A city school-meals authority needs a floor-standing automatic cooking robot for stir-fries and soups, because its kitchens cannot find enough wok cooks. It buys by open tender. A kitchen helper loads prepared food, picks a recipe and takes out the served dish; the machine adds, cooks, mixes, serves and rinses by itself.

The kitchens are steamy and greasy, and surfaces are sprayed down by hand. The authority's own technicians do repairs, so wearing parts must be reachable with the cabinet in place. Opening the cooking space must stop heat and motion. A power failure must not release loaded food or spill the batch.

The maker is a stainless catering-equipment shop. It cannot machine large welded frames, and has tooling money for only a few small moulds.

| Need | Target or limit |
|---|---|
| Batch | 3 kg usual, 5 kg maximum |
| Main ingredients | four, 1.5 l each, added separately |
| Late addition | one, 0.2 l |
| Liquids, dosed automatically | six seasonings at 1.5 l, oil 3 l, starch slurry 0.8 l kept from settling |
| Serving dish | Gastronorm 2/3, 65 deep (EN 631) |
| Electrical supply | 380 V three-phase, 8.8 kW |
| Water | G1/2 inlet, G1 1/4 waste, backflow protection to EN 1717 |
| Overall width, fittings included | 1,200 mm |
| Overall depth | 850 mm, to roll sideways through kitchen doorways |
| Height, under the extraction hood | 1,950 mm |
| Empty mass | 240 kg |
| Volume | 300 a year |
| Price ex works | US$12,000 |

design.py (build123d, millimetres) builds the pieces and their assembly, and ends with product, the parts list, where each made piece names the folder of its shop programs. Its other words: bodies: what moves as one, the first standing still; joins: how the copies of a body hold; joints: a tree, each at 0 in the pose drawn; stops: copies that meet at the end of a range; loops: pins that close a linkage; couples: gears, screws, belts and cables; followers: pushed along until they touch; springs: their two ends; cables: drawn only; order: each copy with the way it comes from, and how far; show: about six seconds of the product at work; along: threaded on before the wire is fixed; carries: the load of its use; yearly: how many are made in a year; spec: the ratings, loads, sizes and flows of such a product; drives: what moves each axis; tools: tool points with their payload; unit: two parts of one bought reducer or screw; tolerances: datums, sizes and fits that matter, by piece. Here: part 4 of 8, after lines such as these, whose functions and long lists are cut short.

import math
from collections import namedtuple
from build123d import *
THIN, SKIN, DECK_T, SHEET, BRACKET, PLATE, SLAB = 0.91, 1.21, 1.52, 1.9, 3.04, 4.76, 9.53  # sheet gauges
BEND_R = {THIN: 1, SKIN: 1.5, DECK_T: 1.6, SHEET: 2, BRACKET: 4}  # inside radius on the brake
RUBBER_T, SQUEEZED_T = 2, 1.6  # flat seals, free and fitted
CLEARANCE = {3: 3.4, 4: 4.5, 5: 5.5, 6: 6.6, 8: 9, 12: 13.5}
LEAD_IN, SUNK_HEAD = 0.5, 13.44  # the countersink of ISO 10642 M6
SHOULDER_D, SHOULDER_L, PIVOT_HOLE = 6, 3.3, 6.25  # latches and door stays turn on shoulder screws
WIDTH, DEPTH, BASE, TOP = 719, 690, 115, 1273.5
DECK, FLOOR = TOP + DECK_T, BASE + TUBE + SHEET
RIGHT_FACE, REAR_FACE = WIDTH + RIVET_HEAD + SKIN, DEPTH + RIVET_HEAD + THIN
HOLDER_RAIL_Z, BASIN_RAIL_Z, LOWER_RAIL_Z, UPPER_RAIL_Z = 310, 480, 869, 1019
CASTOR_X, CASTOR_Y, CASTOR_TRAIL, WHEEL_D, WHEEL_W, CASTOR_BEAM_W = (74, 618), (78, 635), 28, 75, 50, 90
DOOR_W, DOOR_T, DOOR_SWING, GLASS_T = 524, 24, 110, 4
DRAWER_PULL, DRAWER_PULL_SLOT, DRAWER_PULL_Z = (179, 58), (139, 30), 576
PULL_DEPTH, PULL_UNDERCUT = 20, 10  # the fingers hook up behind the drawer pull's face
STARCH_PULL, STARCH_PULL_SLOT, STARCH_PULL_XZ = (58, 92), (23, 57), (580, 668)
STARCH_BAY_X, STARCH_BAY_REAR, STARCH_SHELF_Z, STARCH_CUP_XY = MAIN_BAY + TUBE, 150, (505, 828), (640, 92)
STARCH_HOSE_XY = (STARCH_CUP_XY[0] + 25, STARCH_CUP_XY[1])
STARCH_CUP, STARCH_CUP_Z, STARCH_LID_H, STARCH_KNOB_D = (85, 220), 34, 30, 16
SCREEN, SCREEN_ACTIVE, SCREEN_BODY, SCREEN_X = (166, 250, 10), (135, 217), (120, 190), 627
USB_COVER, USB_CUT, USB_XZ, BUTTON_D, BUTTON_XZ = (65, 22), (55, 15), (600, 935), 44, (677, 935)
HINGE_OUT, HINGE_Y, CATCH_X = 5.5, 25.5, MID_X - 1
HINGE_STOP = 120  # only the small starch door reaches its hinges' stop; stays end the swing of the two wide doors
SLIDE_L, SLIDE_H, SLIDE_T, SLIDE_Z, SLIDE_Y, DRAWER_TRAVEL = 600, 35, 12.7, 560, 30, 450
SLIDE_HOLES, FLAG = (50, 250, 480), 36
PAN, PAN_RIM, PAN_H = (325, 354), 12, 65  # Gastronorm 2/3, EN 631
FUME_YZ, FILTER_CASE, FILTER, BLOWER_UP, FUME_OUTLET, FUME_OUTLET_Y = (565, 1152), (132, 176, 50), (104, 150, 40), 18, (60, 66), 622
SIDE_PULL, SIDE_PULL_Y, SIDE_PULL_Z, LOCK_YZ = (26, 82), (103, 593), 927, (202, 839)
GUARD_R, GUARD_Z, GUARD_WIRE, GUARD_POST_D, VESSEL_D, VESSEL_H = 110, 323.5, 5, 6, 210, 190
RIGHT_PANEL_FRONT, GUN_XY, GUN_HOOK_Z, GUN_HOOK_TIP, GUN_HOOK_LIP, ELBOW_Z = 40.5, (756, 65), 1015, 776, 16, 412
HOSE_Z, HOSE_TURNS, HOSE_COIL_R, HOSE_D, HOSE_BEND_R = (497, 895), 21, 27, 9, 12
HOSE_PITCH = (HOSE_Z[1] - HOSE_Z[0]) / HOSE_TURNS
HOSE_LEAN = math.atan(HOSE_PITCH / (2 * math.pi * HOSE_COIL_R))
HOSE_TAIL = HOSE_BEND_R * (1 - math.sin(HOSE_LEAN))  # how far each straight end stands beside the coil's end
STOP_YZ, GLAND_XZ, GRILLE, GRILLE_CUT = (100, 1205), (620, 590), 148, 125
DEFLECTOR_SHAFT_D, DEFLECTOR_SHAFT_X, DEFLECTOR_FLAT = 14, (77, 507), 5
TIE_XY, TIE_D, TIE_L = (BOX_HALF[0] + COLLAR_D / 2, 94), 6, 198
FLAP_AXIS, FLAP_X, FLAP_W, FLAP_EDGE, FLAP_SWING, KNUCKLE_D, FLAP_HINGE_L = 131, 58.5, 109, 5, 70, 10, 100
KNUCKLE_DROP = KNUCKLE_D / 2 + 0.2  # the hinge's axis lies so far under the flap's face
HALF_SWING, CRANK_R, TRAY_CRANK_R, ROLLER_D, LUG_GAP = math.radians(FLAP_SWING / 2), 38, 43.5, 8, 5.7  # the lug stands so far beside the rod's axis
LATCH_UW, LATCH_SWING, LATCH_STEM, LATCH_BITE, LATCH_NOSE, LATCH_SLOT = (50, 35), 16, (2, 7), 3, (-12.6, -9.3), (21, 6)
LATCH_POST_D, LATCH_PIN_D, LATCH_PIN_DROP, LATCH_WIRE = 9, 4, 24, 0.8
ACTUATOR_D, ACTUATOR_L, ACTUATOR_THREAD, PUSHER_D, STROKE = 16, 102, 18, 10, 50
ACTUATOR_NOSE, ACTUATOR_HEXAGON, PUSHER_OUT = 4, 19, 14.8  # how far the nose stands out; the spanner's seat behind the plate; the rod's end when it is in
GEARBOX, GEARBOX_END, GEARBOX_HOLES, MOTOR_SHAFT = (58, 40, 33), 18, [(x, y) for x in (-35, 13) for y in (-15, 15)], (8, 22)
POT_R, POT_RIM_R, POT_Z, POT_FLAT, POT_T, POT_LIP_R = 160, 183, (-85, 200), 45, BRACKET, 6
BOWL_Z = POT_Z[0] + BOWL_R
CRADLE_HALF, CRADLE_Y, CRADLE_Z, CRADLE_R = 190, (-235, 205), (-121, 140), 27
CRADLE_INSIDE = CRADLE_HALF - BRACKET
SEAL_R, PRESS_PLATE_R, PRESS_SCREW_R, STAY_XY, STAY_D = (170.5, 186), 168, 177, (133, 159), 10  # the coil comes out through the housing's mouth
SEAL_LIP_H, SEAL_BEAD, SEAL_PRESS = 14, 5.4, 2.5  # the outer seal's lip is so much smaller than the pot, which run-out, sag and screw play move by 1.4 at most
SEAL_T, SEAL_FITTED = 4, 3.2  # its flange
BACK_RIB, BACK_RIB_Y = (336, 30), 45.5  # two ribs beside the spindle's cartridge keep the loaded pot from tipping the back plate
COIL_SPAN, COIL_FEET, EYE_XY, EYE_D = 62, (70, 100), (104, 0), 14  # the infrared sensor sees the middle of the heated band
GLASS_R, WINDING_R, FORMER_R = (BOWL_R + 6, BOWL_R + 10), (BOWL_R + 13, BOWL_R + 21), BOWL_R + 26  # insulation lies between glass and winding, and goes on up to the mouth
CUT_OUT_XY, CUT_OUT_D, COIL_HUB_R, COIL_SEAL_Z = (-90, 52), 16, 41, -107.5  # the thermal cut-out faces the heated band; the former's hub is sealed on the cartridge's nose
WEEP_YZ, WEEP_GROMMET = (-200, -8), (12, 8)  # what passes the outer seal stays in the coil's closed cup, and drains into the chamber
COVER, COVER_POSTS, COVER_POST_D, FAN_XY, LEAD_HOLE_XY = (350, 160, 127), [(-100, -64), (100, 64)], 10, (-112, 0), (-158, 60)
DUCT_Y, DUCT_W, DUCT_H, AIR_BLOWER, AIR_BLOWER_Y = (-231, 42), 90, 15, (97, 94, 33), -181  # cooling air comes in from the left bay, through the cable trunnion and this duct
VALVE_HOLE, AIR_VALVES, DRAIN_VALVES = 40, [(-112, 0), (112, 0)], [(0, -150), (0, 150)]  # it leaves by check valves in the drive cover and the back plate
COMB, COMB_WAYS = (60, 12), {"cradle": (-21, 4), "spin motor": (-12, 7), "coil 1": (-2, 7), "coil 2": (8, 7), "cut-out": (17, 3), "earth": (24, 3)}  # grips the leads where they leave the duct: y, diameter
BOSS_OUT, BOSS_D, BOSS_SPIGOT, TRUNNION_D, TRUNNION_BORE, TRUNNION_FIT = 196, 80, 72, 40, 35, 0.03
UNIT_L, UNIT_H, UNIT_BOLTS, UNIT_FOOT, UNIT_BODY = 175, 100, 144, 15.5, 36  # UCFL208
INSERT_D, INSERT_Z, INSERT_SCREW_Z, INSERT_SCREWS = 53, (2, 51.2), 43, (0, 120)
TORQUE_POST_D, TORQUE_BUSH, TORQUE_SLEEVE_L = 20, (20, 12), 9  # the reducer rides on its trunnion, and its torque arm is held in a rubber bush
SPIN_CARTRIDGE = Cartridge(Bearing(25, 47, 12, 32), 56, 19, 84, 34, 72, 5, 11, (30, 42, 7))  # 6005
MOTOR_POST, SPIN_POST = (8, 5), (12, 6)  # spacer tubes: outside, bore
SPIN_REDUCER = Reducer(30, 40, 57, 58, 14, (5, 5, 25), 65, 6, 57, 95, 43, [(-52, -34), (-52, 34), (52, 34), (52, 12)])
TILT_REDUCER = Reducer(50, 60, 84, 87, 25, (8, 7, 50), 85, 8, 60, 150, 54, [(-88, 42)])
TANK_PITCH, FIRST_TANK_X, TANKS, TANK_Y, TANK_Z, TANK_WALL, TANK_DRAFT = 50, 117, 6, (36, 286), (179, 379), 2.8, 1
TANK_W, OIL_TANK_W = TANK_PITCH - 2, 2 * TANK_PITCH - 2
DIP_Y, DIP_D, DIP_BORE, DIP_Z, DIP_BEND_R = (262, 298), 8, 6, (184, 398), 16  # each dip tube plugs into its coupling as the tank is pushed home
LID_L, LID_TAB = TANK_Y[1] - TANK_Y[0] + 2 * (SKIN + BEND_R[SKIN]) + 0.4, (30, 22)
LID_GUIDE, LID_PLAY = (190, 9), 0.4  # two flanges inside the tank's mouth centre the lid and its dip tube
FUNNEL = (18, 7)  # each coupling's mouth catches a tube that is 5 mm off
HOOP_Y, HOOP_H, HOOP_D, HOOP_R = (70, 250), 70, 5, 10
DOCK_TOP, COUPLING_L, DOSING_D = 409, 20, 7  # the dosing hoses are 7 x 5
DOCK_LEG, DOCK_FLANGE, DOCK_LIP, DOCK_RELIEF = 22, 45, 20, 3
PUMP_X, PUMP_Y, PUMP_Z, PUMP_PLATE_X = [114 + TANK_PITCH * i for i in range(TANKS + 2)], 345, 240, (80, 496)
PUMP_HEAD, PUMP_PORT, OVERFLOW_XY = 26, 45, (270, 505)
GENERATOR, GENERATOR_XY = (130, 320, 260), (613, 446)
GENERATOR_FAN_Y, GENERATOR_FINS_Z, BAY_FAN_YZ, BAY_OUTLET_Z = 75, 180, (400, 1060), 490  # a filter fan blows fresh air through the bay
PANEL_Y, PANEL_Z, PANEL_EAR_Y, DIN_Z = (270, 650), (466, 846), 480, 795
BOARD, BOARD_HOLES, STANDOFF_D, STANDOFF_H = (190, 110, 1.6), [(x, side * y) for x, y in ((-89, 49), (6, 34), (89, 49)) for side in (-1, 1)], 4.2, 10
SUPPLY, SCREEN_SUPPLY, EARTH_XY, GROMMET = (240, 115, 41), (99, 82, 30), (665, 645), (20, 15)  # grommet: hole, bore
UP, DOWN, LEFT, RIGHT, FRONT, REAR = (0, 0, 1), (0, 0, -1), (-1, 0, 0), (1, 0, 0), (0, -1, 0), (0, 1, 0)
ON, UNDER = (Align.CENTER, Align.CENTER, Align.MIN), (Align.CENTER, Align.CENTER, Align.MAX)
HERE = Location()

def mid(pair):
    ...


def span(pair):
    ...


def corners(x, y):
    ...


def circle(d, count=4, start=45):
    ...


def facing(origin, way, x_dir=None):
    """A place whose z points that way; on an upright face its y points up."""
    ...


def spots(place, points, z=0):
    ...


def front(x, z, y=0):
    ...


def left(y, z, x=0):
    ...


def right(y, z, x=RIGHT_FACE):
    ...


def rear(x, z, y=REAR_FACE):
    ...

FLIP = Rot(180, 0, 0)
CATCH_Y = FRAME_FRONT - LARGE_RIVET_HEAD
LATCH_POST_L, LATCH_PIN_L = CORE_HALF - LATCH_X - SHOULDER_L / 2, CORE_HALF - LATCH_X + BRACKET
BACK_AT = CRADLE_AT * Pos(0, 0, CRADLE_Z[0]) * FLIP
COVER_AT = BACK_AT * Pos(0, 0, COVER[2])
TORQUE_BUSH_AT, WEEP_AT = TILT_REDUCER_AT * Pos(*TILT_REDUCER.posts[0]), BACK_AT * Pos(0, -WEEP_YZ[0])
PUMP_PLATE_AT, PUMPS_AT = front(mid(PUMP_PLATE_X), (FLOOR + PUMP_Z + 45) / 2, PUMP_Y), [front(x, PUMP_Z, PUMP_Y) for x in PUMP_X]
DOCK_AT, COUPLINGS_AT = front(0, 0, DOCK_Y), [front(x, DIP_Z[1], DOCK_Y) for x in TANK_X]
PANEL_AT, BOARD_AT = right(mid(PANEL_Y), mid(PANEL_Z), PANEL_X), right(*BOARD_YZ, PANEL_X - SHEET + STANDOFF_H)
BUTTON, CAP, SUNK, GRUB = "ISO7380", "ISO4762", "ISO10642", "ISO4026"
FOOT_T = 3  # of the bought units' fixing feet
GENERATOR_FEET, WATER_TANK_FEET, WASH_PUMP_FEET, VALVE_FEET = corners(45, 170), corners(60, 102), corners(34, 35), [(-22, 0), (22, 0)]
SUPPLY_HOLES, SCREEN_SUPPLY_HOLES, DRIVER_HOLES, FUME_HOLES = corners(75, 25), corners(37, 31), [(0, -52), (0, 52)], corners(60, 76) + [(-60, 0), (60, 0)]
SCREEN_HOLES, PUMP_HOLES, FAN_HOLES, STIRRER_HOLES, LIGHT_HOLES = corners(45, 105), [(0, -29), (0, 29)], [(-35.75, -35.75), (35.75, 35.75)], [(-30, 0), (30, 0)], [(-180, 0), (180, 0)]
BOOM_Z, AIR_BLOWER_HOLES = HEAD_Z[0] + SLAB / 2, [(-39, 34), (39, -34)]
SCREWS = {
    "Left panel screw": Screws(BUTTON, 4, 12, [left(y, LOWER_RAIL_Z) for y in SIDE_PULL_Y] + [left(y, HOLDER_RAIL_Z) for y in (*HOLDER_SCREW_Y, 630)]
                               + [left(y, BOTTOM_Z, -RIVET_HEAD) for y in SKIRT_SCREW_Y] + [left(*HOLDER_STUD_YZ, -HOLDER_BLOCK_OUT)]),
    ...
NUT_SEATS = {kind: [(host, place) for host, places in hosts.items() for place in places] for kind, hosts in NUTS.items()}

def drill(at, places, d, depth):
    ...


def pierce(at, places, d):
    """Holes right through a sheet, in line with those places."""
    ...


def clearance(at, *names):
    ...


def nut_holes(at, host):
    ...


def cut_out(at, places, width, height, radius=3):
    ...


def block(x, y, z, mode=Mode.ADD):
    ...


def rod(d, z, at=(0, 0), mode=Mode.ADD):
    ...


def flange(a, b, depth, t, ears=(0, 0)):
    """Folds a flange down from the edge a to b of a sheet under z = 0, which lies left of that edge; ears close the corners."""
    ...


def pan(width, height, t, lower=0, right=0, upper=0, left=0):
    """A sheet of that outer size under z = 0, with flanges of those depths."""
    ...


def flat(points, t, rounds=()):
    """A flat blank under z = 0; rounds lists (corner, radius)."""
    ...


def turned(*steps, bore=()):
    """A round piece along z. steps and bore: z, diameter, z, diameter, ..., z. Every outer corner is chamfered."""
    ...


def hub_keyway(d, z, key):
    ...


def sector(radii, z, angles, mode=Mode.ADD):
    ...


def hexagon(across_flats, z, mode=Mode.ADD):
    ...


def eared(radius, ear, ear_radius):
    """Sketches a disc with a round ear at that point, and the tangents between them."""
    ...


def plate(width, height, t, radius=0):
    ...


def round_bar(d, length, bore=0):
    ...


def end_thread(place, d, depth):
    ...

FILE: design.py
def make_back_plate():
    with BuildPart() as back:
        with Locations((0, -mid(CRADLE_Y))):
            add(back_blank())
        rod(SPIN_CARTRIDGE.nose_d + 0.3, (-BRACKET, 0), mode=Mode.SUBTRACT)
        with BuildSketch():  # the fan draws the coil's air through here and blows it over the motor
            for y, length in ((0, 74), (11, 70), (22, 58), (33, 32)):
                with Locations(*[(FAN_XY[0], FAN_XY[1] + side) for side in {y, -y}]):
                    SlotOverall(length, 7)
        extrude(amount=-BRACKET, mode=Mode.SUBTRACT)
        rod(GROMMET[0], (-BRACKET, 0), LEAD_HOLE_XY, Mode.SUBTRACT)
        rod(12, (-BRACKET, 0), EYE_XY, Mode.SUBTRACT)  # M12 x 1, for the infrared sensor
        clearance(BACK_AT, "Coil screw", "Stay screw", "Cover screw")
        nut_holes(BACK_AT, "Back plate")
        drill(HERE, spots(HERE, DRAIN_VALVES), VALVE_HOLE, BRACKET)
        drill(BACK_AT, [WEEP_AT], WEEP_GROMMET[0], BRACKET)
    return back.part


def back_blank():
    with BuildPart() as blank:
        pan(2 * CRADLE_INSIDE, span(CRADLE_Y) - 2 * SHEET - 0.6, BRACKET, right=29, left=29)
    return blank.part


def make_back_rib():
    return plate(*BACK_RIB, BRACKET)  # stitch welded


def make_drive_cover():
    with BuildPart() as cover:
        pan(*COVER[:2], SKIN, *[COVER[2] - SQUEEZED_T] * 4)
        drill(HERE, spots(HERE, AIR_VALVES), VALVE_HOLE, SKIN)
        clearance(COVER_AT, "Cover screw")
    return cover.part  # its corner seams are welded tight after folding; they are drawn open


def make_cover_seal():
    with BuildPart() as seal:
        with BuildSketch():
            RectangleRounded(COVER[0] + 8, COVER[1] + 8, 5)
            RectangleRounded(COVER[0] - 8, COVER[1] - 8, 1, mode=Mode.SUBTRACT)
        extrude(amount=RUBBER_T)
    return seal.part


def press_screw_holes(t):
    drill(HERE, spots(HERE, circle(2 * PRESS_SCREW_R, 12, 15), t), CLEARANCE[4], t)


def outer_seal_section():
    """The underside and the top, both from the lip's tip outward: a bead on a thin cone, and the flange."""
    tip, root, half = POT_R + POT_T - SEAL_PRESS, PRESS_PLATE_R - 1, SEAL_BEAD / 2
    under = [(tip, SEAL_LIP_H), (tip + half, SEAL_LIP_H - 3), (root - RUBBER_T, 0), (SEAL_R[1], 0)]
    top = [(tip, SEAL_LIP_H), (tip + half, SEAL_LIP_H + 2), (tip + SEAL_BEAD, SEAL_LIP_H), (tip + SEAL_BEAD + 0.1, SEAL_LIP_H - 3.5), (root, SEAL_T), (SEAL_R[1], SEAL_T)]
    return under, top


def make_outer_seal():
    under, top = outer_seal_section()
    with BuildPart() as seal:  # a wear part, oiled when it is fitted; its lip follows the pot, and its flange also closes the rim of the coil's cup
        with BuildSketch(Plane.XZ):
            Polygon(*under, *top[:0:-1], align=None)
        revolve(axis=Axis.Z)
        press_screw_holes(SEAL_T)
    return seal.part


def make_press_plate():
    with BuildPart() as ring:
        add(round_bar(2 * SEAL_R[1], SHEET, 2 * PRESS_PLATE_R))
        press_screw_holes(SHEET)
    return ring.part


def reducer_holes(r):
    rod(r.bore + 21, (-PLATE, 0), mode=Mode.SUBTRACT)
    drill(HERE, spots(HERE, circle(r.pcd)), CLEARANCE[r.screw], PLATE)


def make_torque_arm():
    r = TILT_REDUCER
    with BuildPart() as arm:
        extrude(eared(r.pcd / 2 + 13, r.posts[0], TORQUE_BUSH[0] - 2), amount=PLATE, dir=DOWN)
        reducer_holes(r)
        drill(HERE, spots(HERE, r.posts), TORQUE_BUSH[0], PLATE)
    return arm.part


def make_spin_reducer_plate():
    r = SPIN_REDUCER
    with BuildPart() as mount:
        add(plate(2 * r.posts[2][0] + 22, 2 * r.posts[2][1] + 22, PLATE, 8))
        reducer_holes(r)
        drill(HERE, spots(HERE, r.posts), CLEARANCE[5], PLATE)
    return mount.part


def make_torque_post():
    length = TILT_REDUCER.stand + PLATE + 1.5 - TORQUE_SLEEVE_L
    with BuildPart() as post:
        rod(TORQUE_POST_D, (0, length))
        end_thread(Pos(0, 0, length), 8, 17)
    return post.part


def make_spin_post():
    return round_bar(SPIN_POST[0], SPIN_REDUCER.stand, SPIN_POST[1])

# ---- Tanks and pumps
def tank_room(width, inset, z):
    """The tank's shape, so far inside its outer face, between two heights."""
    sections = []
    for height in z:
        taper = inset + (span(TANK_Z) - height) * math.tan(math.radians(TANK_DRAFT))
        with BuildSketch(Plane.XY.offset(height)) as section:
            RectangleRounded(width - 2 * taper, span(TANK_Y) - 2 * taper, 10 - taper)
        sections.append(section.sketch)
    return sections


def tank_body(width, inset=0, z=(0, span(TANK_Z)), radius=1.5 * TANK_WALL):
    """The tank as a solid, or what lies so far inside it."""
    with BuildPart() as body:
        loft(tank_room(width, inset, z), ruled=True)
        fillet(body.edges().group_by(Axis.Z)[0], radius)
    return body.part


def tank(width):
    with BuildPart() as vessel:
        add(tank_body(width))
        add(tank_body(width, TANK_WALL, (TANK_WALL, span(TANK_Z)), TANK_WALL / 2), mode=Mode.SUBTRACT)
    return vessel.part


def make_tank():
    return tank(TANK_W)


def make_oil_tank():
    return tank(OIL_TANK_W)


def tank_lid(width):
    with BuildPart() as lid:
        pan(width, LID_L, SKIN, lower=12, upper=12)
        edge, half, relief = width / 2 - TANK_WALL - LID_PLAY - SKIN - BEND_R[SKIN], LID_GUIDE[0] / 2, 1.5
        for side in (-1, 1):
            block((side * edge, side * width), (-half, half), (-SKIN, 0), Mode.SUBTRACT)
            for end in (-1, 1):
                block((side * (edge - 1), side * width), (end * half, end * (half + relief)), (-SKIN, 0), Mode.SUBTRACT)
            flange((side * edge, -side * half), (side * edge, side * half), LID_GUIDE[1], SKIN)
        rod(DIP_D + 0.2, (-SKIN, 0), (0, DIP_Y[0] - mid(TANK_Y)), Mode.SUBTRACT)
    return lid.part


def make_tank_lid():
    return tank_lid(TANK_W)


def make_oil_tank_lid():
    return tank_lid(OIL_TANK_W)


def make_lid_tab():
    return plate(*LID_TAB, SKIN)  # a tank is drawn out by it


def bent_rod(points, radius, d, bore=0):
    """Round stock through those corners in the plane x = 0; it starts upward."""
    with BuildPart() as bent:
        with BuildLine(Plane.YZ) as path:
            FilletPolyline(*points, radius=radius)
        with BuildSketch(Plane((0, *points[0]))) as section:
            Circle(d / 2)
            if bore:
                Circle(bore / 2, mode=Mode.SUBTRACT)
        sweep(section.sketch, path.line)
    return bent.part


def make_dip_tube():
    with BuildPart() as tube:
        add(bent_rod([(0, 0), (0, span(DIP_Z)), (span(DIP_Y), span(DIP_Z))], DIP_BEND_R, DIP_D, DIP_BORE))
        chamfer([end.outer_wire().edge() for end in tube.faces().filter_by(GeomType.PLANE)], LEAD_IN)  # spares the coupling's O-ring
    return tube.part


def make_tank_divider():
    return bent_rod([(0, 0), (0, HOOP_H), (span(HOOP_Y), HOOP_H), (span(HOOP_Y), 0)], HOOP_R, HOOP_D)


def make_tank_dock():
    """Stops the tanks at their lids, and holds their couplings. Two flanges and a lip over the pumps' window take the push that plugs a tank in."""
    bend = BEND_R[SHEET] + SHEET
    sides, window, lintel = (PUMP_PLATE_X[0] + bend, PUMP_PLATE_X[1] - bend), (PUMP_PLATE_X[0] + DOCK_LEG, PUMP_PLATE_X[1] - DOCK_LEG), TANK_Z[1] - 20 + bend
    with BuildPart() as dock:
        block(sides, (FLOOR, DOCK_TOP), (-SHEET, 0))
        block(window, (FLOOR, lintel), (-SHEET, 0), Mode.SUBTRACT)
        with Locations((window[0] + DOCK_RELIEF / 2, lintel), (window[1] - DOCK_RELIEF / 2, lintel)):
            Cylinder(DOCK_RELIEF / 2, 2 * SHEET, mode=Mode.SUBTRACT)
        flange((sides[0], DOCK_TOP), (sides[0], FLOOR), DOCK_FLANGE, SHEET)
        flange((sides[1], FLOOR), (sides[1], DOCK_TOP), DOCK_FLANGE, SHEET)
        flange((window[0] + DOCK_RELIEF, lintel), (window[1] - DOCK_RELIEF, lintel), DOCK_LIP, SHEET)
        pierce(DOCK_AT, COUPLINGS_AT, 12.2)
    return dock.part


def liquid(width, level):
    with BuildPart() as fill:
        add(tank_body(width, TANK_WALL + 0.1, (TANK_WALL, level), 2))
        rod(DIP_D + 0.4, (DIP_Z[0] - TANK_Z[0] - 1, level), (0, DIP_Y[0] - mid(TANK_Y)), Mode.SUBTRACT)
    return fill.part


def make_tank_rack():
    height = TANK_Z[0] - FLOOR
    with BuildPart() as rack:
        pan(span(PUMP_PLATE_X), span(TANK_Y), SKIN, lower=height, upper=height)
        cut_out(Pos(mid(PUMP_PLATE_X), mid(TANK_Y), TANK_Z[0]), TANKS_AT, 20, 60, 8)  # drip slots, which clear the tanks' gate marks until they are unplugged
    return rack.part


def make_pump_plate():
    with BuildPart() as mount:
        pan(span(PUMP_PLATE_X), PUMP_Z + 45 - FLOOR, SHEET, lower=32)
        cut_out(PUMP_PLATE_AT, PUMPS_AT, 43, 43, 4)
        nut_holes(PUMP_PLATE_AT, "Pump plate")
        clearance(PUMP_PLATE_AT, "Floor screw")
    return mount.part


# ---- Electrical plate and main board
def make_electrical_plate():
    x, y, ear = span(PANEL_Y) / 2, span(PANEL_Z) / 2, (PANEL_EAR_Y - mid(PANEL_Y), LOWER_RAIL_Z + 12 - mid(PANEL_Z))
    with BuildPart() as panel:
        flat([(-x, -y), (x, -y), (x, ear[1]), ear, (ear[0], y), (-x, y)], SHEET, [(i, 4) for i in range(6)])
        clearance(PANEL_AT, "Panel screw", "Supply screw", "Screen supply screw")
        nut_holes(PANEL_AT, "Electrical plate")
        pierce(PANEL_AT, spots(BOARD_AT, BOARD_HOLES), STANDOFF_D)
    return panel.part


def make_main_board():
    with BuildPart() as board:
        with BuildSketch():
            Rectangle(*BOARD[:2])
            with Locations(*BOARD_HOLES):
                Circle(1.6, mode=Mode.SUBTRACT)
        extrude(amount=BOARD[2])
    return board.part


# ---- Standard parts
def make_screw(standard, d, length):
    head_d, head_h, key = {BUTTON: (1.9 * d if d < 6 else 1.75 * d, 0.55 * d, 0.6 * d), CAP: ({4: 7, 5: 8.5, 6: 10, 8: 13, 12: 18}.get(d), d, 0.8 * d), SUNK: (2.24 * d, 0, 0.66 * d), GRUB: (d, 0, d / 2)}[standard]
    with BuildPart() as screw:
        rod(d, (-length, 0))
        if standard == BUTTON:
            with BuildSketch(Plane.XZ):
                with BuildLine():
                    Polyline((0.4 * d, head_h), (0, head_h), (0, 0), (head_d / 2, 0), (head_d / 2, 0.08 * d))
                    RadiusArc((head_d / 2, 0.08 * d), (0.4 * d, head_h), -1.1 * d)
                make_face()
            revolve(axis=Axis.Z)
        elif standard == CAP:
            rod(head_d, (0, head_h))
        elif standard == SUNK:
            Cone(d / 2, head_d / 2, (head_d - d) / 2, align=UNDER)
        hexagon(key, (head_h - 0.4 * d, head_h), Mode.SUBTRACT)
    return screw.part


def screws(name):
    s = SCREWS[name]
    screw = make_screw(*s[:3])
    return [place * screw for place in s.places]


def make_nut(d, across_flats, height):
    with BuildPart() as nut:
        hexagon(across_flats, (0, height))
        rod(d, (0, height), mode=Mode.SUBTRACT)
    return nut.part


def make_rivet_nut(d, head_h, length, thread_l, neck_bore):
    with BuildPart() as nut:  # as it is before its neck is folded behind the wall
        rod(d + 2.9, (0, head_h))
        rod(d + 2, (head_h - length, 0))
        rod(d, (head_h - length, 0), mode=Mode.SUBTRACT)
        rod(neck_bore, (head_h - length + thread_l, head_h), mode=Mode.SUBTRACT)
    return nut.part


def make_clinch_nut(d, body_d):
    with BuildPart() as nut:
        rod(body_d, (0, 2))
        rod(d + 1.4, (-0.9, 0))
        rod(d, (-0.9, 2), mode=Mode.SUBTRACT)
    return nut.part


def nuts(kind, nut):
    return [place * nut for host, place in NUT_SEATS[kind]]


def make_key(key):
    with BuildPart() as feather:
        with BuildSketch():
            SlotOverall(key[2], key[0])
        extrude(amount=key[1])
    return feather.part


def make_circlip(groove, width, lug):
    """DIN 471, sprung into its groove."""
    r = groove / 2
    with BuildPart() as clip:
        with BuildSketch():
            with Locations((0, 0.2 * width)):
                Circle(r + 0.8 * width)
            with Locations((0, -0.6 * r)):
                Rectangle(11.6, r + lug, align=(Align.CENTER, Align.MAX))
            Circle(r + lug, mode=Mode.INTERSECT)
            Circle(r, mode=Mode.SUBTRACT)
            Rectangle(3.6, r + 2 * lug, align=(Align.CENTER, Align.MAX), mode=Mode.SUBTRACT)
            with PolarLocations(r + lug / 2, 2, 270 - math.degrees(3.8 / (r + lug / 2)), 4 * math.degrees(3.8 / (r + lug / 2))):
                Circle(1, mode=Mode.SUBTRACT)  # for the pliers
        extrude(amount=1.2)
    return clip.part


def make_tie_nut():
    with BuildPart() as nut:
        hexagon(10, (0, 5.2))
        rod(9, (5.2, 7))  # holds the nylon ring
        rod(6, (0, 7), mode=Mode.SUBTRACT)
    return nut.part


def make_tie_rod():
    with BuildPart() as tie:
        rod(TIE_D, (-TIE_L, 0))
    return tie.part


def make_grommet(hole, bore, groove, ways=()):
    """A flange on z = 0, and behind the sheet a tapered lip that is pushed through the hole. Without a bore it is a membrane; ways: x, y and diameter of each cable."""
    r, lip = hole / 2, -groove - 0.5
    with BuildPart() as grommet:
        with BuildSketch(Plane.XZ):
            Polygon((bore / 2, 1.5), (r + 2, 1.5), (r + 2, 0), (r, 0), (r, -groove), (r + 0.6, -groove), (r + 0.6, lip), (r - 0.5, lip - 2), (bore / 2, lip - 2), align=None)
        revolve(axis=Axis.Z)
        for x, y, d in ways:
            rod(d, (lip - 2, 1.5), (x, y), Mode.SUBTRACT)
    return grommet.part


def make_check_valve(groove, hole=VALVE_HOLE):
    with BuildPart() as valve:  # as it is when shut
        add(make_grommet(hole, hole - 6, groove))
        with Locations((0, 0, 1.5)):
            Cone(hole / 2, 4, 2.5, align=ON)
    return valve.part


def make_shoulder_screw():
    with BuildPart() as screw:
        rod(10, (0, 3))
        rod(SHOULDER_D, (-SHOULDER_L, 0))
        rod(5, (-SHOULDER_L - 5, -SHOULDER_L))
        hexagon(3, (1, 3), Mode.SUBTRACT)
    return screw.part


def make_roller():
    with BuildPart() as roller:  # its ring turns on needles; it is drawn in one with its stud
        rod(4, (-3, 0))
        rod(6.5, (0, 1.5))
        rod(ROLLER_D, (1.5, 8.5))
        hexagon(2.5, (6.5, 8.5), Mode.SUBTRACT)
    return roller.part


def latch_spring_tips(hand):
    """On the latch's post, with z = 0 on the box's back: the leg that lies on the stop pin, and the one that is hooked behind the latch."""
    r = LATCH_WIRE / 2
    return (hand * (LATCH_STEM[0] - LATCH_PIN_D - r), -LATCH_PIN_DROP - 3, 2), (hand * (LATCH_STEM[1] + r), -16, LATCH_PIN_L)


def make_latch_spring(hand):
    r, coil = LATCH_WIRE / 2, LATCH_POST_D / 2 + LATCH_WIRE
    fixed, hooked = (Vector(tip) for tip in latch_spring_tips(hand))
    top = LATCH_POST_L - 2
    knee = Vector(hooked.X, hooked.Y, top)
    with BuildPart() as spring:  # its coils are drawn as a plain ring
        rod(2 * (coil + r), (fixed.Z - 0.6, top + 0.6))
        rod(2 * (coil - r), (0, LATCH_POST_L), mode=Mode.SUBTRACT)
        for a, b in ((Vector(-hand * (coil + 0.2), 0, fixed.Z), fixed), (Vector(hand * (coil + 0.2), 0, top), knee), (knee, hooked)):
            with Locations(Plane(a, z_dir=b - a)):
                Cylinder(r, (b - a).length, align=ON)
        with Locations(knee):
            Sphere(r + 0.05)
    return spring.part


def make_tank_coupling():
    with BuildPart() as coupling:
        add(make_panel_fitting(FUNNEL[0] + 5, FUNNEL[1] + 1, 12, COUPLING_L, DIP_D))
        with Locations((0, 0, 1)):
            Cone(DIP_D / 2, FUNNEL[0] / 2, FUNNEL[1], align=ON, mode=Mode.SUBTRACT)
    return coupling.part


def make_bearing_housing():
    with BuildPart() as housing:  # with the insert's outer ring, whose spherical seat is not drawn
        for ear in circle(UNIT_BOLTS, 2, 0):
            extrude(eared(UNIT_H / 2, ear, (UNIT_L - UNIT_BOLTS) / 2), amount=UNIT_FOOT, dir=UP)
            rod(CLEARANCE[12], (0, UNIT_FOOT), ear, Mode.SUBTRACT)
        rod(UNIT_H - 4, (UNIT_FOOT, UNIT_BODY))
        rod(INSERT_D + 0.1, (0, UNIT_BODY), mode=Mode.SUBTRACT)
        for z in ((0, 10), (UNIT_BODY - 4, UNIT_BODY)):
            rod(74, z, mode=Mode.SUBTRACT)
    return housing.part


def make_bearing_insert():
    with BuildPart() as ring:
        turned(INSERT_Z[0], INSERT_D, INSERT_Z[1], bore=(INSERT_Z[0], TRUNNION_D, INSERT_Z[1]))
        drill(HERE, [Rot(0, 0, a) * right(0, INSERT_SCREW_Z, INSERT_D / 2) for a in INSERT_SCREWS], 6, 8)
    return ring.part


def make_comb():
    with BuildPart() as comb:
        Box(*COMB, SKIN, align=UNDER)
        block((-COMB[0] / 2 - 2, COMB[0] / 2 + 2), (-COMB[1] / 2, COMB[1] / 2), (0, 4))
        block((-COMB[0] / 2 - 2, COMB[0] / 2 + 2), (-COMB[1] / 2, COMB[1] / 2), (-SKIN - 2, -SKIN))
        for y, d in COMB_WAYS.values():
            rod(d, (-SKIN - 2, 4), (y, 0), Mode.SUBTRACT)
    return comb.part


def make_earth_stud():
    with BuildPart() as stud:
        rod(12, (0, 1))
        rod(6, (1, 16))
    return stud.part


def make_earth_lug():
    with BuildPart() as lug:
        rod(10, (0, 1.7))
        block((0, 11), (-3, 3), (0, 1.7))
        with Locations(right(0, 2.75, 10)):
            Cylinder(2.75, 8, align=ON)
        rod(6.4, (0, 1.7), mode=Mode.SUBTRACT)
    return lug.part


def bearing_ring(outside, bore, width):
    with BuildPart() as ring:
        turned(0, outside, width, bore=(0, bore, width))
    return ring.part


def make_inner_ring(b):
    return bearing_ring(b.inner, b.bore, b.width)


def make_outer_ring(b):
    return bearing_ring(b.outside, b.inner + 0.1, b.width)


def make_shaft_seal(d, outside, width):
    with BuildPart() as seal:
        with BuildSketch(Plane.XZ):
            Polygon((d / 2, 1.5), (d / 2 + 2.5, 0), (d / 2 + 2.5, 5), (outside / 2 - 2, 5), (outside / 2 - 2, 0), (outside / 2, 0), (outside / 2, width), (d / 2 + 1.5, width), align=None)
        revolve(axis=Axis.Z)
    return seal.part


def make_bush():
    return make_panel_fitting(29, 2, 22, 9, DEFLECTOR_SHAFT_D + 0.1)


def make_sensor(d, length):
    """A threaded barrel that looks along -z, with its lead's gland behind."""
    with BuildPart() as sensor:
        rod(d, (0, length))
        rod(0.6 * d, (length, length + 4))
    return sensor.part


def make_panel_fitting(head_d, head_h, thread_d, length, bore=0):
    """A round head on z = 0 and a threaded neck through the sheet behind it."""
    with BuildPart() as fitting:
        rod(head_d, (0, head_h))
        chamfer(fitting.edges().sort_by(Axis.Z)[-1], min(1.5, head_h / 3))
        rod(thread_d, (-length, 0))
        if bore:
            rod(bore, (-length, head_h), mode=Mode.SUBTRACT)
    return fitting.part


# ---- Bought drives
def make_gear_motor():
    length, width, height = GEARBOX
    with BuildPart() as motor:
        block((GEARBOX_END - length, GEARBOX_END), (-width / 2, width / 2), (-height, 0))
        fillet(motor.edges().filter_by(Axis.Z), 3)
        rod(13, (0, 1))
        with Locations(left(0, -height / 2, GEARBOX_END - length)):
            Cylinder(15.75, 52, align=ON)
            Cylinder(13, 64, align=ON)  # Hall encoder
        rod(MOTOR_SHAFT[0] + 0.1, (3 - height, 1), mode=Mode.SUBTRACT)
        drill(HERE, spots(HERE, GEARBOX_HOLES), 4, 6)
    return motor.part


def make_gear_motor_shaft():
    d, out = MOTOR_SHAFT
    with BuildPart() as shaft:
        rod(d, (3 - GEARBOX[2], out))
        block((d / 2 - 1, d), (-d, d), (4, out), Mode.SUBTRACT)
    return shaft.part


def worm_axis(r, x=0):
    return facing((x, -r.centres, r.width / 2), RIGHT)


def make_reducer_case(r):
    with BuildPart() as case:
        block((-r.half, r.half), (-r.below, r.half), (0, r.width))
        fillet(case.edges().filter_by(Axis.Z), 8)
        with Locations(worm_axis(r, r.half)):
            Box(r.motor_d, r.motor_d - 4, 16, align=ON)  # the motor's flange
        with Locations(*[(0, y, r.width / 2) for y in (r.half, -r.below)]):
            with GridLocations(r.half / 2.5, 1, 4, 1):
                Box(r.half / 4, 8, r.width - 16, mode=Mode.SUBTRACT)  # cooling ribs
        rod(1.6 * r.centres + 2, (0.3 * r.width, 0.7 * r.width), mode=Mode.SUBTRACT)
        rod(r.bore + 14.1, (0, r.width), mode=Mode.SUBTRACT)
        with Locations(worm_axis(r, 6 - r.half)):
            Cylinder(0.2 * r.centres - 0.25, 2 * r.half + 10, align=ON, mode=Mode.SUBTRACT)
        drill(HERE, [p * FLIP for p in spots(HERE, circle(r.pcd))], r.screw, 1.6 * r.screw)
    return case.part


def make_reducer_motor(r):
    with BuildPart() as motor:
        with Locations(worm_axis(r, r.half + 16)):
            Cylinder(r.motor_d / 2 - 2, r.motor_l, align=ON)
            Box(r.motor_d, r.motor_d - 4, 0.35 * r.motor_l, align=ON)
            Cylinder(0.25 * r.motor_d + 0.5, r.motor_l - 20, align=ON, mode=Mode.SUBTRACT)  # the stator's bore
    return motor.part


def make_reducer_worm(r):
    with BuildPart() as worm:
        with Locations(worm_axis(r, 6 - r.half)):
            Cylinder(0.2 * r.centres - 0.3, 2 * r.half + 20, align=ON)
        with Locations(worm_axis(r, r.half + 22)):
            Cylinder(0.25 * r.motor_d, r.motor_l - 30, align=ON)  # the rotor
    return worm.part


def make_reducer_wheel(r):
    with BuildPart() as wheel:
        rod(r.bore + 14, (-2, r.width))
        rod(1.6 * r.centres, (0.3 * r.width + 0.1, 0.7 * r.width - 0.1))
        rod(r.bore, (-2, r.width), mode=Mode.SUBTRACT)
        hub_keyway(r.bore, (-2, r.width), r.key)
    return wheel.part


def make_rotation_sensor():
    with BuildPart() as cap:
        rod(44, (0, 12))
        rod(32, (0, 3), mode=Mode.SUBTRACT)
    return cap.part


def bowl_band(inner, outer, start=0, end=COIL_SPAN, mode=Mode.ADD):
    """A shell that follows the pot's bowl, between two radii about the bowl's centre of curvature."""
    with BuildSketch(Plane.XZ) as band:
        with BuildLine():
            a, b = (CenterArc((POT_FLAT, BOWL_Z), r, start - 90, end - start) for r in (inner, outer))
            Line(a @ 0, b @ 0)
            Line(a @ 1, b @ 1)
        make_face()
    revolve(band.sketch, Axis.Z, mode=mode)


def sensor_holes():
    """The infrared sensor looks at the pot through a window in the bowl, and the cut-out is set into it."""
    for d, place in ((EYE_D, EYE_XY), (CUT_OUT_D, CUT_OUT_XY)):
        rod(d, (CRADLE_Z[0], BOWL_Z), place, Mode.SUBTRACT)


def make_glass_bowl():
    with BuildPart() as bowl:
        bowl_band(*GLASS_R)
        sector((COIL_HUB_R, POT_FLAT), [BOWL_Z - r for r in GLASS_R[::-1]], (0, 360))
        sensor_holes()
    return bowl.part


def make_sight_window():
    with BuildPart() as window:
        rod(EYE_D, (CRADLE_Z[0], BOWL_Z), EYE_XY)
        bowl_band(*GLASS_R, mode=Mode.INTERSECT)
    return window.part


def make_cut_out():
    with BuildPart() as switch:
        rod(CUT_OUT_D, (BOWL_Z - FORMER_R + 5, POT_Z[0] + 30), CUT_OUT_XY)
        bowl_band(GLASS_R[0] / 2, GLASS_R[0], mode=Mode.SUBTRACT)
    return switch.part


def make_coil_insulation():
    with BuildPart() as cup:
        bowl_band(GLASS_R[1], WINDING_R[0], end=COIL_SPAN + 4)
        bowl_band(*GLASS_R, COIL_SPAN, 90)
        sector([POT_FLAT + r for r in GLASS_R], (BOWL_Z, CRADLE_Z[1]), (0, 360))
        sensor_holes()
        drill(HERE, [front(0, WEEP_YZ[1], -SEAL_R[0])], WEEP_GROMMET[1], 16)
    return cup.part


def make_coil_seal():
    with BuildPart() as ring:
        Torus(SPIN_CARTRIDGE.nose_d / 2 + 1, 1)
    return ring.part


def make_coil_winding():
    with BuildPart() as winding:
        bowl_band(*WINDING_R, 13)
        sensor_holes()
    return winding.part


def make_coil_former():
    with BuildPart() as former:
        for place in corners(*COIL_FEET):
            rod(16, (CRADLE_Z[0] + BRACKET, BOWL_Z - 100), place)
        bowl_band(WINDING_R[1], FORMER_R)
        with BuildSketch(Plane.XZ) as room:
            with Locations((POT_FLAT, BOWL_Z)):
                Circle(WINDING_R[1])
            split(bisect_by=Plane.YZ.offset(POT_FLAT))
        revolve(axis=Axis.Z, mode=Mode.SUBTRACT)
        hub, nose_d = (BOWL_Z - FORMER_R, BOWL_Z - GLASS_R[1]), SPIN_CARTRIDGE.nose_d
        rod(2 * POT_FLAT, hub)
        rod(2 * COIL_HUB_R, (COIL_SEAL_Z + 3.5, hub[1]), mode=Mode.SUBTRACT)
        rod(nose_d + 0.3, hub, mode=Mode.SUBTRACT)
        rod(nose_d + 3.2, (COIL_SEAL_Z - 1.4, COIL_SEAL_Z + 1.4), mode=Mode.SUBTRACT)  # the O-ring's groove
        sensor_holes()
        drill(HERE, [Pos(x, y, CRADLE_Z[0] + BRACKET) * FLIP for x, y in corners(*COIL_FEET)], 5, 12)
    return former.part


def make_coil_fan():
    with BuildPart() as fan:
        add(plate(80, 80, 25, 4).moved(Pos(0, 0, 25)))
        rod(76, (0, 25), mode=Mode.SUBTRACT)
        rod(34, (0, 23))
        with Locations((0, 0, 23)):  # struts and finger guard
            Box(78, 3, 2, align=ON)
            with GridLocations(9, 1, 8, 1):
                Box(1.6, 78, 2, align=ON)
        with PolarLocations(26, 7):
            with Locations((0, 0, 13)):
                Box(21, 22, 1.2, rotation=(40, 0, 0))
        drill(HERE, spots(HERE, corners(*FAN_HOLES[1]), 25), 4.3, 25)
    return fan.part


def make_air_blower():
    length, width, height = AIR_BLOWER
    with BuildPart() as blower:
        rod(width, (0, height))
        block((0, length - width / 2), (-width / 2, 6), (0, height))  # the outlet
        for place in AIR_BLOWER_HOLES:
            rod(12, (0, height), place)
        rod(64, (0, height - 2), mode=Mode.SUBTRACT)
        block((0, length), (-26, 4), (2, height - 2), Mode.SUBTRACT)
        drill(HERE, spots(HERE, AIR_BLOWER_HOLES, height), CLEARANCE[4], height)
    return blower.part


PUSHER_L, PISTON_D, PISTON_H = PUSHER_OUT + STROKE + 14, 12.5, 4


def make_actuator_case():
    top = PUSHER_L - PUSHER_OUT
    with BuildPart() as case:
        rod(ACTUATOR_THREAD, (-ACTUATOR_NOSE, BRACKET))
        hexagon(ACTUATOR_HEXAGON, (BRACKET, BRACKET + 6))
        rod(ACTUATOR_D, (BRACKET, ACTUATOR_L))
        rod(PUSHER_D + 0.1, (-ACTUATOR_NOSE, top), mode=Mode.SUBTRACT)
        rod(PISTON_D + 0.1, (top - PISTON_H - STROKE, top), mode=Mode.SUBTRACT)
    return case.part


def make_actuator_rod():
    top = PUSHER_L - PUSHER_OUT
    with BuildPart() as pusher:
        rod(PUSHER_D, (-PUSHER_OUT, top))
        chamfer(pusher.edges().sort_by(Axis.Z)[0], LEAD_IN)
        rod(PISTON_D, (top - PISTON_H, top))
    return pusher.part


# ---- Bought hinges, catches, slides and castors
def make_hinge_post_half():
    with BuildPart() as half:
        rod(9, (-25, 0))
        block((2, HINGE_OUT), (0, 14), (-25, -1))
        rod(5, (0, 17))
        rod(6.5, (17, 20))
    return half.part


def make_hinge_door_half():
    with BuildPart() as half:
        rod(9, (0, 25))
        block((2, HINGE_OUT), (-13, 0), (4, 25))
        with Locations(Rot(0, 0, HINGE_STOP)):
            block((2, HINGE_OUT), (0, 8), (13, 25))  # the nose that stops it on the post
        rod(5.1, (0, 17), mode=Mode.SUBTRACT)
        rod(6.6, (16.95, 20.5), mode=Mode.SUBTRACT)
    return half.part


KNUCKLE_AT = facing((0, 0, -KNUCKLE_DROP), RIGHT, REAR)  # x along the flap, y up


def make_flap_hinge_fixed(length, wall=0):
    """The leaf lies under a floor, or stands against a wall that is so far from the axis. The springs lie inside the knuckles."""
    ends = (-length / 2, length / 2)
    with BuildPart() as leaf:
        if wall:
            block(ends, (-3, wall), (0.2, 1.7))
            block(ends, (wall - 1.5, wall), (0.2, 14))
        else:
            block(ends, (-KNUCKLE_D, -KNUCKLE_DROP), (-1.5, 0))
        for x in ((ends[0], -length / 4 - 0.1), (length / 4 + 0.1, ends[1])):
            block(x, (-3, 0) if wall else (-KNUCKLE_DROP, 0), (-1.5, 0.2 if wall else 0))
            with Locations(KNUCKLE_AT * Pos(0, 0, mid(x))):
                Cylinder(KNUCKLE_D / 2, span(x))
        with Locations(KNUCKLE_AT):
            Cylinder(2, length)
    return leaf.part


def make_flap_hinge_moving(length):
    x = (-length / 4, length / 4)
    with BuildPart() as leaf:
        with Locations(KNUCKLE_AT):
            Cylinder(KNUCKLE_D / 2, span(x))
        block(x, (0, 20), (-SHEET - 2, -SHEET))
        with Locations(KNUCKLE_AT):
            Cylinder(2.05, span(x), mode=Mode.SUBTRACT)
    return leaf.part


def make_catch(length=CATCH_Y - 2 * SKIN):
    return make_panel_fitting(14, length, 5, 13)


def make_slide_outer():
    with BuildPart() as rail:
        block((0, SLIDE_L), (-SLIDE_H / 2, SLIDE_H / 2), (0, 11))
        block((4, SLIDE_L - 4), (1.2 - SLIDE_H / 2, SLIDE_H / 2 - 1.2), (1.2, 9.8), Mode.SUBTRACT)  # the race ends in a stop both ways
        block((0, SLIDE_L - 4), (-11, 11), (1.2, 11), Mode.SUBTRACT)
        for x in SLIDE_HOLES:
            rod(10, (0, 4), (x, 0))
            rod(4, (0, 4), (x, 0), Mode.SUBTRACT)
    return rail.part


def make_slide_inner():
    with BuildPart() as rail:
        block((0, SLIDE_L - 4), (-10.5, 10.5), (5.2, SLIDE_T))
        block((DRAWER_TRAVEL + 4, SLIDE_L - 4), (1.25 - SLIDE_H / 2, SLIDE_H / 2 - 1.25), (5.2, 9.75))  # the ball cages
        block((0, SLIDE_L), (-9.3, 9.3), (5.2, SLIDE_T - 1.2), Mode.SUBTRACT)
        for x in SLIDE_HOLES[::2]:
            rod(10, (SLIDE_T - 4, SLIDE_T), (x - 20, 0))
            rod(4, (SLIDE_T - 4, SLIDE_T), (x - 20, 0), Mode.SUBTRACT)
    return rail.part


WHEEL_AT = facing((0, -CASTOR_TRAIL, WHEEL_D / 2 + PLATE - BASE), RIGHT)


def make_castor_stem():
    with BuildPart() as stem:
        rod(12, (0, 20))
        rod(44, (-6, 0))
        rod(14, (-12, -6))
        rod(30, (-15, -12))
    return stem.part


def make_castor_fork():
    axle = WHEEL_AT.position.Z
    with BuildPart() as fork:
        with BuildSketch(Plane.YZ):
            Polygon((-26, -6), (24, -6), (16, -30), (14 - CASTOR_TRAIL, axle), (-14 - CASTOR_TRAIL, axle), align=None)
            with Locations((-CASTOR_TRAIL, axle)):
                Circle(14)
        extrude(amount=WHEEL_W / 2 + 7, both=True)
        block((-WHEEL_W / 2 - 0.5, WHEEL_W / 2 + 0.5), (-60, 60), (-100, -11.95), Mode.SUBTRACT)
        rod(14.1, (-12, 0), mode=Mode.SUBTRACT)
        with Locations(WHEEL_AT):
            Cylinder(5, WHEEL_W + 18)
        block((-14, 14), (20, 50), (-10, -7))  # the brake's pedal
    return fork.part


def make_castor_wheel():
    with BuildPart() as wheel:
        Cylinder(WHEEL_D / 2, WHEEL_W)
        fillet(wheel.edges().filter_by(GeomType.CIRCLE), 5)
        Cylinder(5.05, WHEEL_W, mode=Mode.SUBTRACT)
    return wheel.part

# ---- Bought fittings of the outside
def flush_pull(size, radius, slot, slot_radius, shift=0):
    with BuildPart() as pull:
        with BuildSketch():
            RectangleRounded(*size, radius)
        extrude(amount=1.5)
        with BuildSketch():
            with Locations((shift, 0)):
                RectangleRounded(slot[0] + 2, slot[1] + 2, slot_radius + 1)
        extrude(amount=-13)
        with BuildSketch(Plane.XY.offset(1.5)):
            with Locations((shift, 0)):
                RectangleRounded(*slot, slot_radius)
        extrude(amount=-13.5, mode=Mode.SUBTRACT)
    return pull.part


def make_drawer_pull():
    width, height = DRAWER_PULL_SLOT[0], DRAWER_PULL_SLOT[1] + PULL_UNDERCUT
    with BuildPart() as pull:
        with BuildSketch():
            RectangleRounded(*DRAWER_PULL, 3)
            RectangleRounded(*DRAWER_PULL_SLOT, 14.9, mode=Mode.SUBTRACT)
        extrude(amount=1.5)
        for wall, mode in ((1, Mode.ADD), (0, Mode.SUBTRACT)):
            with BuildSketch():
                with Locations((0, PULL_UNDERCUT / 2)):
                    RectangleRounded(width + 2 * wall, height + 2 * wall, 14.9 + wall)
            extrude(amount=-PULL_DEPTH - wall, mode=mode)
    return pull.part


def make_starch_pull():
    return flush_pull(STARCH_PULL, 3, STARCH_PULL_SLOT, 3, 8)


def make_side_pull():
    return flush_pull(SIDE_PULL, 12.9, [s - 8 for s in SIDE_PULL], 8.9)


def make_glass(window, lap):
    return plate(window[0] + 2 * lap, window[1] + 2 * lap, GLASS_T, window[2] + lap)


def make_screen_case():
    with BuildPart() as case:
        add(plate(*SCREEN[:2], 6, SCREEN[2]).moved(Pos(0, 0, 6)))
        add(plate(*SCREEN_BODY, 30, 3))
        with Locations((0, 0, 6)):
            Box(*SCREEN_ACTIVE, 1, align=UNDER, mode=Mode.SUBTRACT)
        drill(HERE, [p * FLIP for p in spots(HERE, SCREEN_HOLES)], 3, 4.5)
    return case.part


def make_display():
    return plate(*SCREEN_ACTIVE, 1)


def make_usb_cover():
    with BuildPart() as cover:
        add(plate(*USB_COVER, 3, 3).moved(Pos(0, 0, 3)))
        Box(*USB_CUT, 20, align=UNDER)
        block((-USB_CUT[0] / 2 - 0.6, USB_CUT[0] / 2 + 0.6), (-4, 4), (-4, -SKIN - 0.05))  # barbs on two spring arms
        for side in (-1, 1):
            block((side * (USB_CUT[0] / 2 - 3), side * (USB_CUT[0] / 2 - 1)), (-USB_CUT[1], USB_CUT[1]), (-18, 0), Mode.SUBTRACT)
        block((-26, 26), (-5.5, 5.5), (2, 3), Mode.SUBTRACT)
    return cover.part


def make_button_body():
    with BuildPart() as body:
        add(make_panel_fitting(BUTTON_D, 6, 22, 20))
        rod(32, (4, 6), mode=Mode.SUBTRACT)
    return body.part


def make_button_ring():
    return round_bar(32, 2, 23)


def make_button_cap():
    return round_bar(23, 2.5)


def make_emergency_stop():
    with BuildPart() as stop:
        add(make_panel_fitting(29, 12, 22, 42))
        rod(18, (12, 20))
        rod(40, (20, 32))
        fillet(stop.edges().sort_by(Axis.Z)[-1], 6)
    return stop.part


def make_lock():
    with BuildPart() as lock:
        add(make_panel_fitting(19, 2, 16, 30))
        block((-1, 1), (-5, 5), (-8, 2), Mode.SUBTRACT)
    return lock.part


def make_vessel():
    with BuildPart() as vessel:
        rod(VESSEL_D, (0, VESSEL_H))
        rod(VESSEL_D - 5, (3, VESSEL_H), mode=Mode.SUBTRACT)
    return vessel.part


def make_wash_gun():
    with BuildPart() as gun:
        turned(HOSE_Z[1] + 30 - GUN_HOOK_Z, 15, -76, 24, 0, 34, 22, 22, 40)
        with Locations(Pos(0, 0, 38) * Rot(0, -12, 0)):
            Cone(11, 7, 36, align=ON)
        with Locations(front(12, 34)):
            Cylinder(10, 20)  # the trigger's pivot
        block((12, 17), (-7, 7), (-70, -8))
        block((8, 17), (-7, 7), (-70, -64))
    return gun.part


def make_coil_hose():
    r, rise, bottom = HOSE_COIL_R, HOSE_BEND_R * math.cos(HOSE_LEAN), ELBOW_Z + 28 - HOSE_Z[0]
    with BuildPart() as hose:
        with BuildLine():
            turns = [Helix(HOSE_PITCH, HOSE_PITCH, r, center=(0, 0, i * HOSE_PITCH)) for i in range(HOSE_TURNS)]
            lower = TangentArc(turns[0] @ 0, (r, -HOSE_TAIL, -rise), tangent=-(turns[0] % 0))
            upper = TangentArc(turns[-1] @ 1, (r, HOSE_TAIL, span(HOSE_Z) + rise), tangent=turns[-1] % 1)
            Line(lower @ 1, (r, -HOSE_TAIL, bottom))
            Line(upper @ 1, (r, HOSE_TAIL, span(HOSE_Z) + 30))
        with BuildSketch(Plane.XY.offset(bottom)):
            with Locations((r, -HOSE_TAIL)):
                Circle(HOSE_D / 2)
        sweep()
    return hose.part


def make_hose_elbow():
    reach = GUN_XY[0] - RIGHT_FACE
    with BuildPart() as elbow:
        add(make_panel_fitting(24, 8, 16, 16))
        block((-13, 13), (-13, 13), (8, reach + 14))
        fillet(elbow.edges().group_by(Axis.Z)[-1], 4)
        with Locations(facing((0, 13, reach), REAR)):
            Cylinder(9, 15, align=ON)
    return elbow.part


def make_wash_nozzle():
    with BuildPart() as nozzle:
        add(make_panel_fitting(22, 5, 16, 16))
        rod(12, (5, 24))
        with Locations(Pos(0, 0, 20) * Rot(0, -50, 0) * Rot(35, 0, 0)):
            Cone(6, 4, 20, align=ON)
    return nozzle.part


def make_dish():
    width, length = (s - 2 * PAN_RIM for s in PAN)
    with BuildPart() as dish:
        with BuildSketch():
            RectangleRounded(*PAN, 30)
        extrude(amount=1)
        for wall, mode in ((0, Mode.ADD), (1, Mode.SUBTRACT)):
            with BuildSketch(Plane.XY.offset(1)):
                RectangleRounded(width - 2 * wall, length - 2 * wall, 30 - wall)
            extrude(amount=PAN_H - wall, dir=DOWN, taper=5, mode=mode)
    return dish.part


def make_grille():
    with BuildPart() as grille:
        add(plate(GRILLE, GRILLE, 5, 4).moved(Pos(0, 0, 5)))
        add(plate(GRILLE_CUT - 0.4, GRILLE_CUT - 0.4, 18, 1))  # holds the filter mat
        block((-GRILLE_CUT / 2 - 0.6, GRILLE_CUT / 2 + 0.6), (-8, 8), (-4, -SKIN - 0.05))  # barbs on two spring arms
        for side in (-1, 1):
            block((side * (GRILLE_CUT / 2 - 4), side * (GRILLE_CUT / 2 - 1.5)), (-GRILLE_CUT, GRILLE_CUT), (-16, 0), Mode.SUBTRACT)
        with Locations((0, 0, 3)):
            with GridLocations(1, 11, 1, 10):
                Box(GRILLE_CUT - 14, 5, 16, rotation=(45, 0, 0), mode=Mode.SUBTRACT)  # louvres that shed water
    return grille.part


def make_bay_fan():
    with BuildPart() as fan:
        add(make_grille())
        block((-60, 60), (-60, 60), (-43, -18))
        rod(114, (-43, -18), mode=Mode.SUBTRACT)
        rod(42, (-43, -18))
        with Locations((0, 0, -43)):  # the finger guard
            with GridLocations(9, 1, 12, 1):
                Box(1.6, 118, 2, align=ON)
    return fan.part


# ---- Bought units of the inside
def footed(size, feet, foot_size):
    """A case on a base plate with fixing holes."""
    Box(*foot_size, FOOT_T, align=ON)
    Box(*size, align=ON)
    drill(HERE, spots(HERE, feet, FOOT_T), CLEARANCE[4], FOOT_T)


def make_generator():
    with BuildPart() as generator:
        footed(GENERATOR, GENERATOR_FEET, (GENERATOR[0], GENERATOR[1] + 40))
        with Locations(*[right(y, GENERATOR[2] / 2, GENERATOR[0] / 2) for y in (-GENERATOR_FAN_Y, GENERATOR_FAN_Y)]):
            Cylinder(57, 12, mode=Mode.SUBTRACT)  # two fans
            Cylinder(22, 6, align=UNDER)
        with Locations(*[(x, GENERATOR[1] / 2, GENERATOR_FINS_Z) for x in range(-50, 51, 10)]):
            Box(5, 16, 130, mode=Mode.SUBTRACT)  # the heat sink's fins
    return generator.part


def make_water_tank():
    with BuildPart() as cistern:
        footed((170, 180, 230), WATER_TANK_FEET, (150, 220))
        block((-82, 82), (-87, 87), (4, 227), Mode.SUBTRACT)
        rod(70, (230, 242))
    return cistern.part


def make_wash_pump():
    with BuildPart() as pump:
        footed((44, 90, 20), WASH_PUMP_FEET, (84, 90))
        with Locations(rear(0, 46, 0)):
            Cylinder(28, 110)
        block((-34, 34), (-90, -55), (12, 80))
    return pump.part


def make_valve():
    with BuildPart() as valve:
        footed((28, 56, 28), VALVE_FEET, (58, 20))
        rod(28, (28, 66))
    return valve.part


def make_pump_body():
    with BuildPart() as body:
        add(plate(47, 70, 24, 5).moved(Pos(0, 0, 24)))
        add(plate(42, 42, 62, 5))  # the stepper motor with its driver
        rod(41, (8, 24), mode=Mode.SUBTRACT)
        with Locations(*[facing((x, PUMP_PORT - 10, 14), REAR) for x in (-13, 13)]):
            Cylinder(DOSING_D / 2 - 1, 10, align=ON)
        drill(HERE, spots(HERE, PUMP_HOLES, 24), CLEARANCE[4], 24)
    return body.part


def make_pump_rotor():
    with BuildPart() as rotor:
        rod(8, (8, 20))
        rod(30, (20, 23))
        for place in circle(26, 2, 20):
            rod(11, (9, 20), place)
    return rotor.part


def make_pump_cover():
    with BuildPart() as cover:
        add(plate(47, 70, 2, 5).moved(Pos(0, 0, PUMP_HEAD)))
        drill(HERE, spots(HERE, PUMP_HOLES, PUMP_HEAD), CLEARANCE[4], 2)
    return cover.part


def make_stirrer_base():
    with BuildPart() as base:
        rod(96, (0, 40))
        rod(STARCH_CUP[0] + 1, (STARCH_CUP_Z, 40), mode=Mode.SUBTRACT)
        drill(HERE, [p * FLIP for p in spots(HERE, STIRRER_HOLES)], 4, 8)
    return base.part


def make_starch_cup():
    d, height = STARCH_CUP
    with BuildPart() as cup:
        rod(d, (0, height))
        rod(d - 5, (3, height), mode=Mode.SUBTRACT)
    return cup.part


def make_starch_lid():
    d = STARCH_CUP[0]
    with BuildPart() as lid:
        rod(d + 5, (-5, STARCH_LID_H))
        rod(d + 0.4, (-5, 0), mode=Mode.SUBTRACT)
        rod(d - 5, (0, STARCH_LID_H - 2), mode=Mode.SUBTRACT)
        with Locations(front(0, STARCH_LID_H / 2, -d / 2)):
            Cylinder(STARCH_KNOB_D / 2, 8, align=ON)
        rod(DOSING_D + 1, (0, STARCH_LID_H), (STARCH_HOSE_XY[0] - STARCH_CUP_XY[0], 0), Mode.SUBTRACT)
    return lid.part


def make_fume_filter():
    with BuildPart() as case:
        Box(*FILTER_CASE, align=ON)
        Box(*FILTER_CASE[:2], SQUEEZED_T, align=ON, mode=Mode.SUBTRACT)  # its gasket's room
        Box(FILTER[0] + 0.4, FILTER[1] + 0.4, FILTER_CASE[2] - 2, align=ON, mode=Mode.SUBTRACT)
        rod(84, (0, FILTER_CASE[2]), (0, BLOWER_UP), Mode.SUBTRACT)
        drill(HERE, [p * FLIP for p in spots(HERE, FUME_HOLES)], 4, 9)
    return case.part


def make_filter_cassette():
    width, height, depth = FILTER
    with BuildPart() as cassette:
        block((-width / 2, width / 2), (-height / 2, height / 2), (-SKIN, depth))
        block((-width / 2 - 3, width / 2 + 3), (-height / 2 - 3, height / 2 + 3), (-SKIN - 1.5, -SKIN))
        with GridLocations(18, 1, 5, 1):
            Box(12, height - 12, 4 * depth, mode=Mode.SUBTRACT)  # between the baffles
        block((-36, 36), (height / 2 - 5, height / 2 - 3), (-16, -SKIN))  # the grip
        block((-36, 36), (height / 2 - 13, height / 2 - 3), (-16, -14))
    return cassette.part
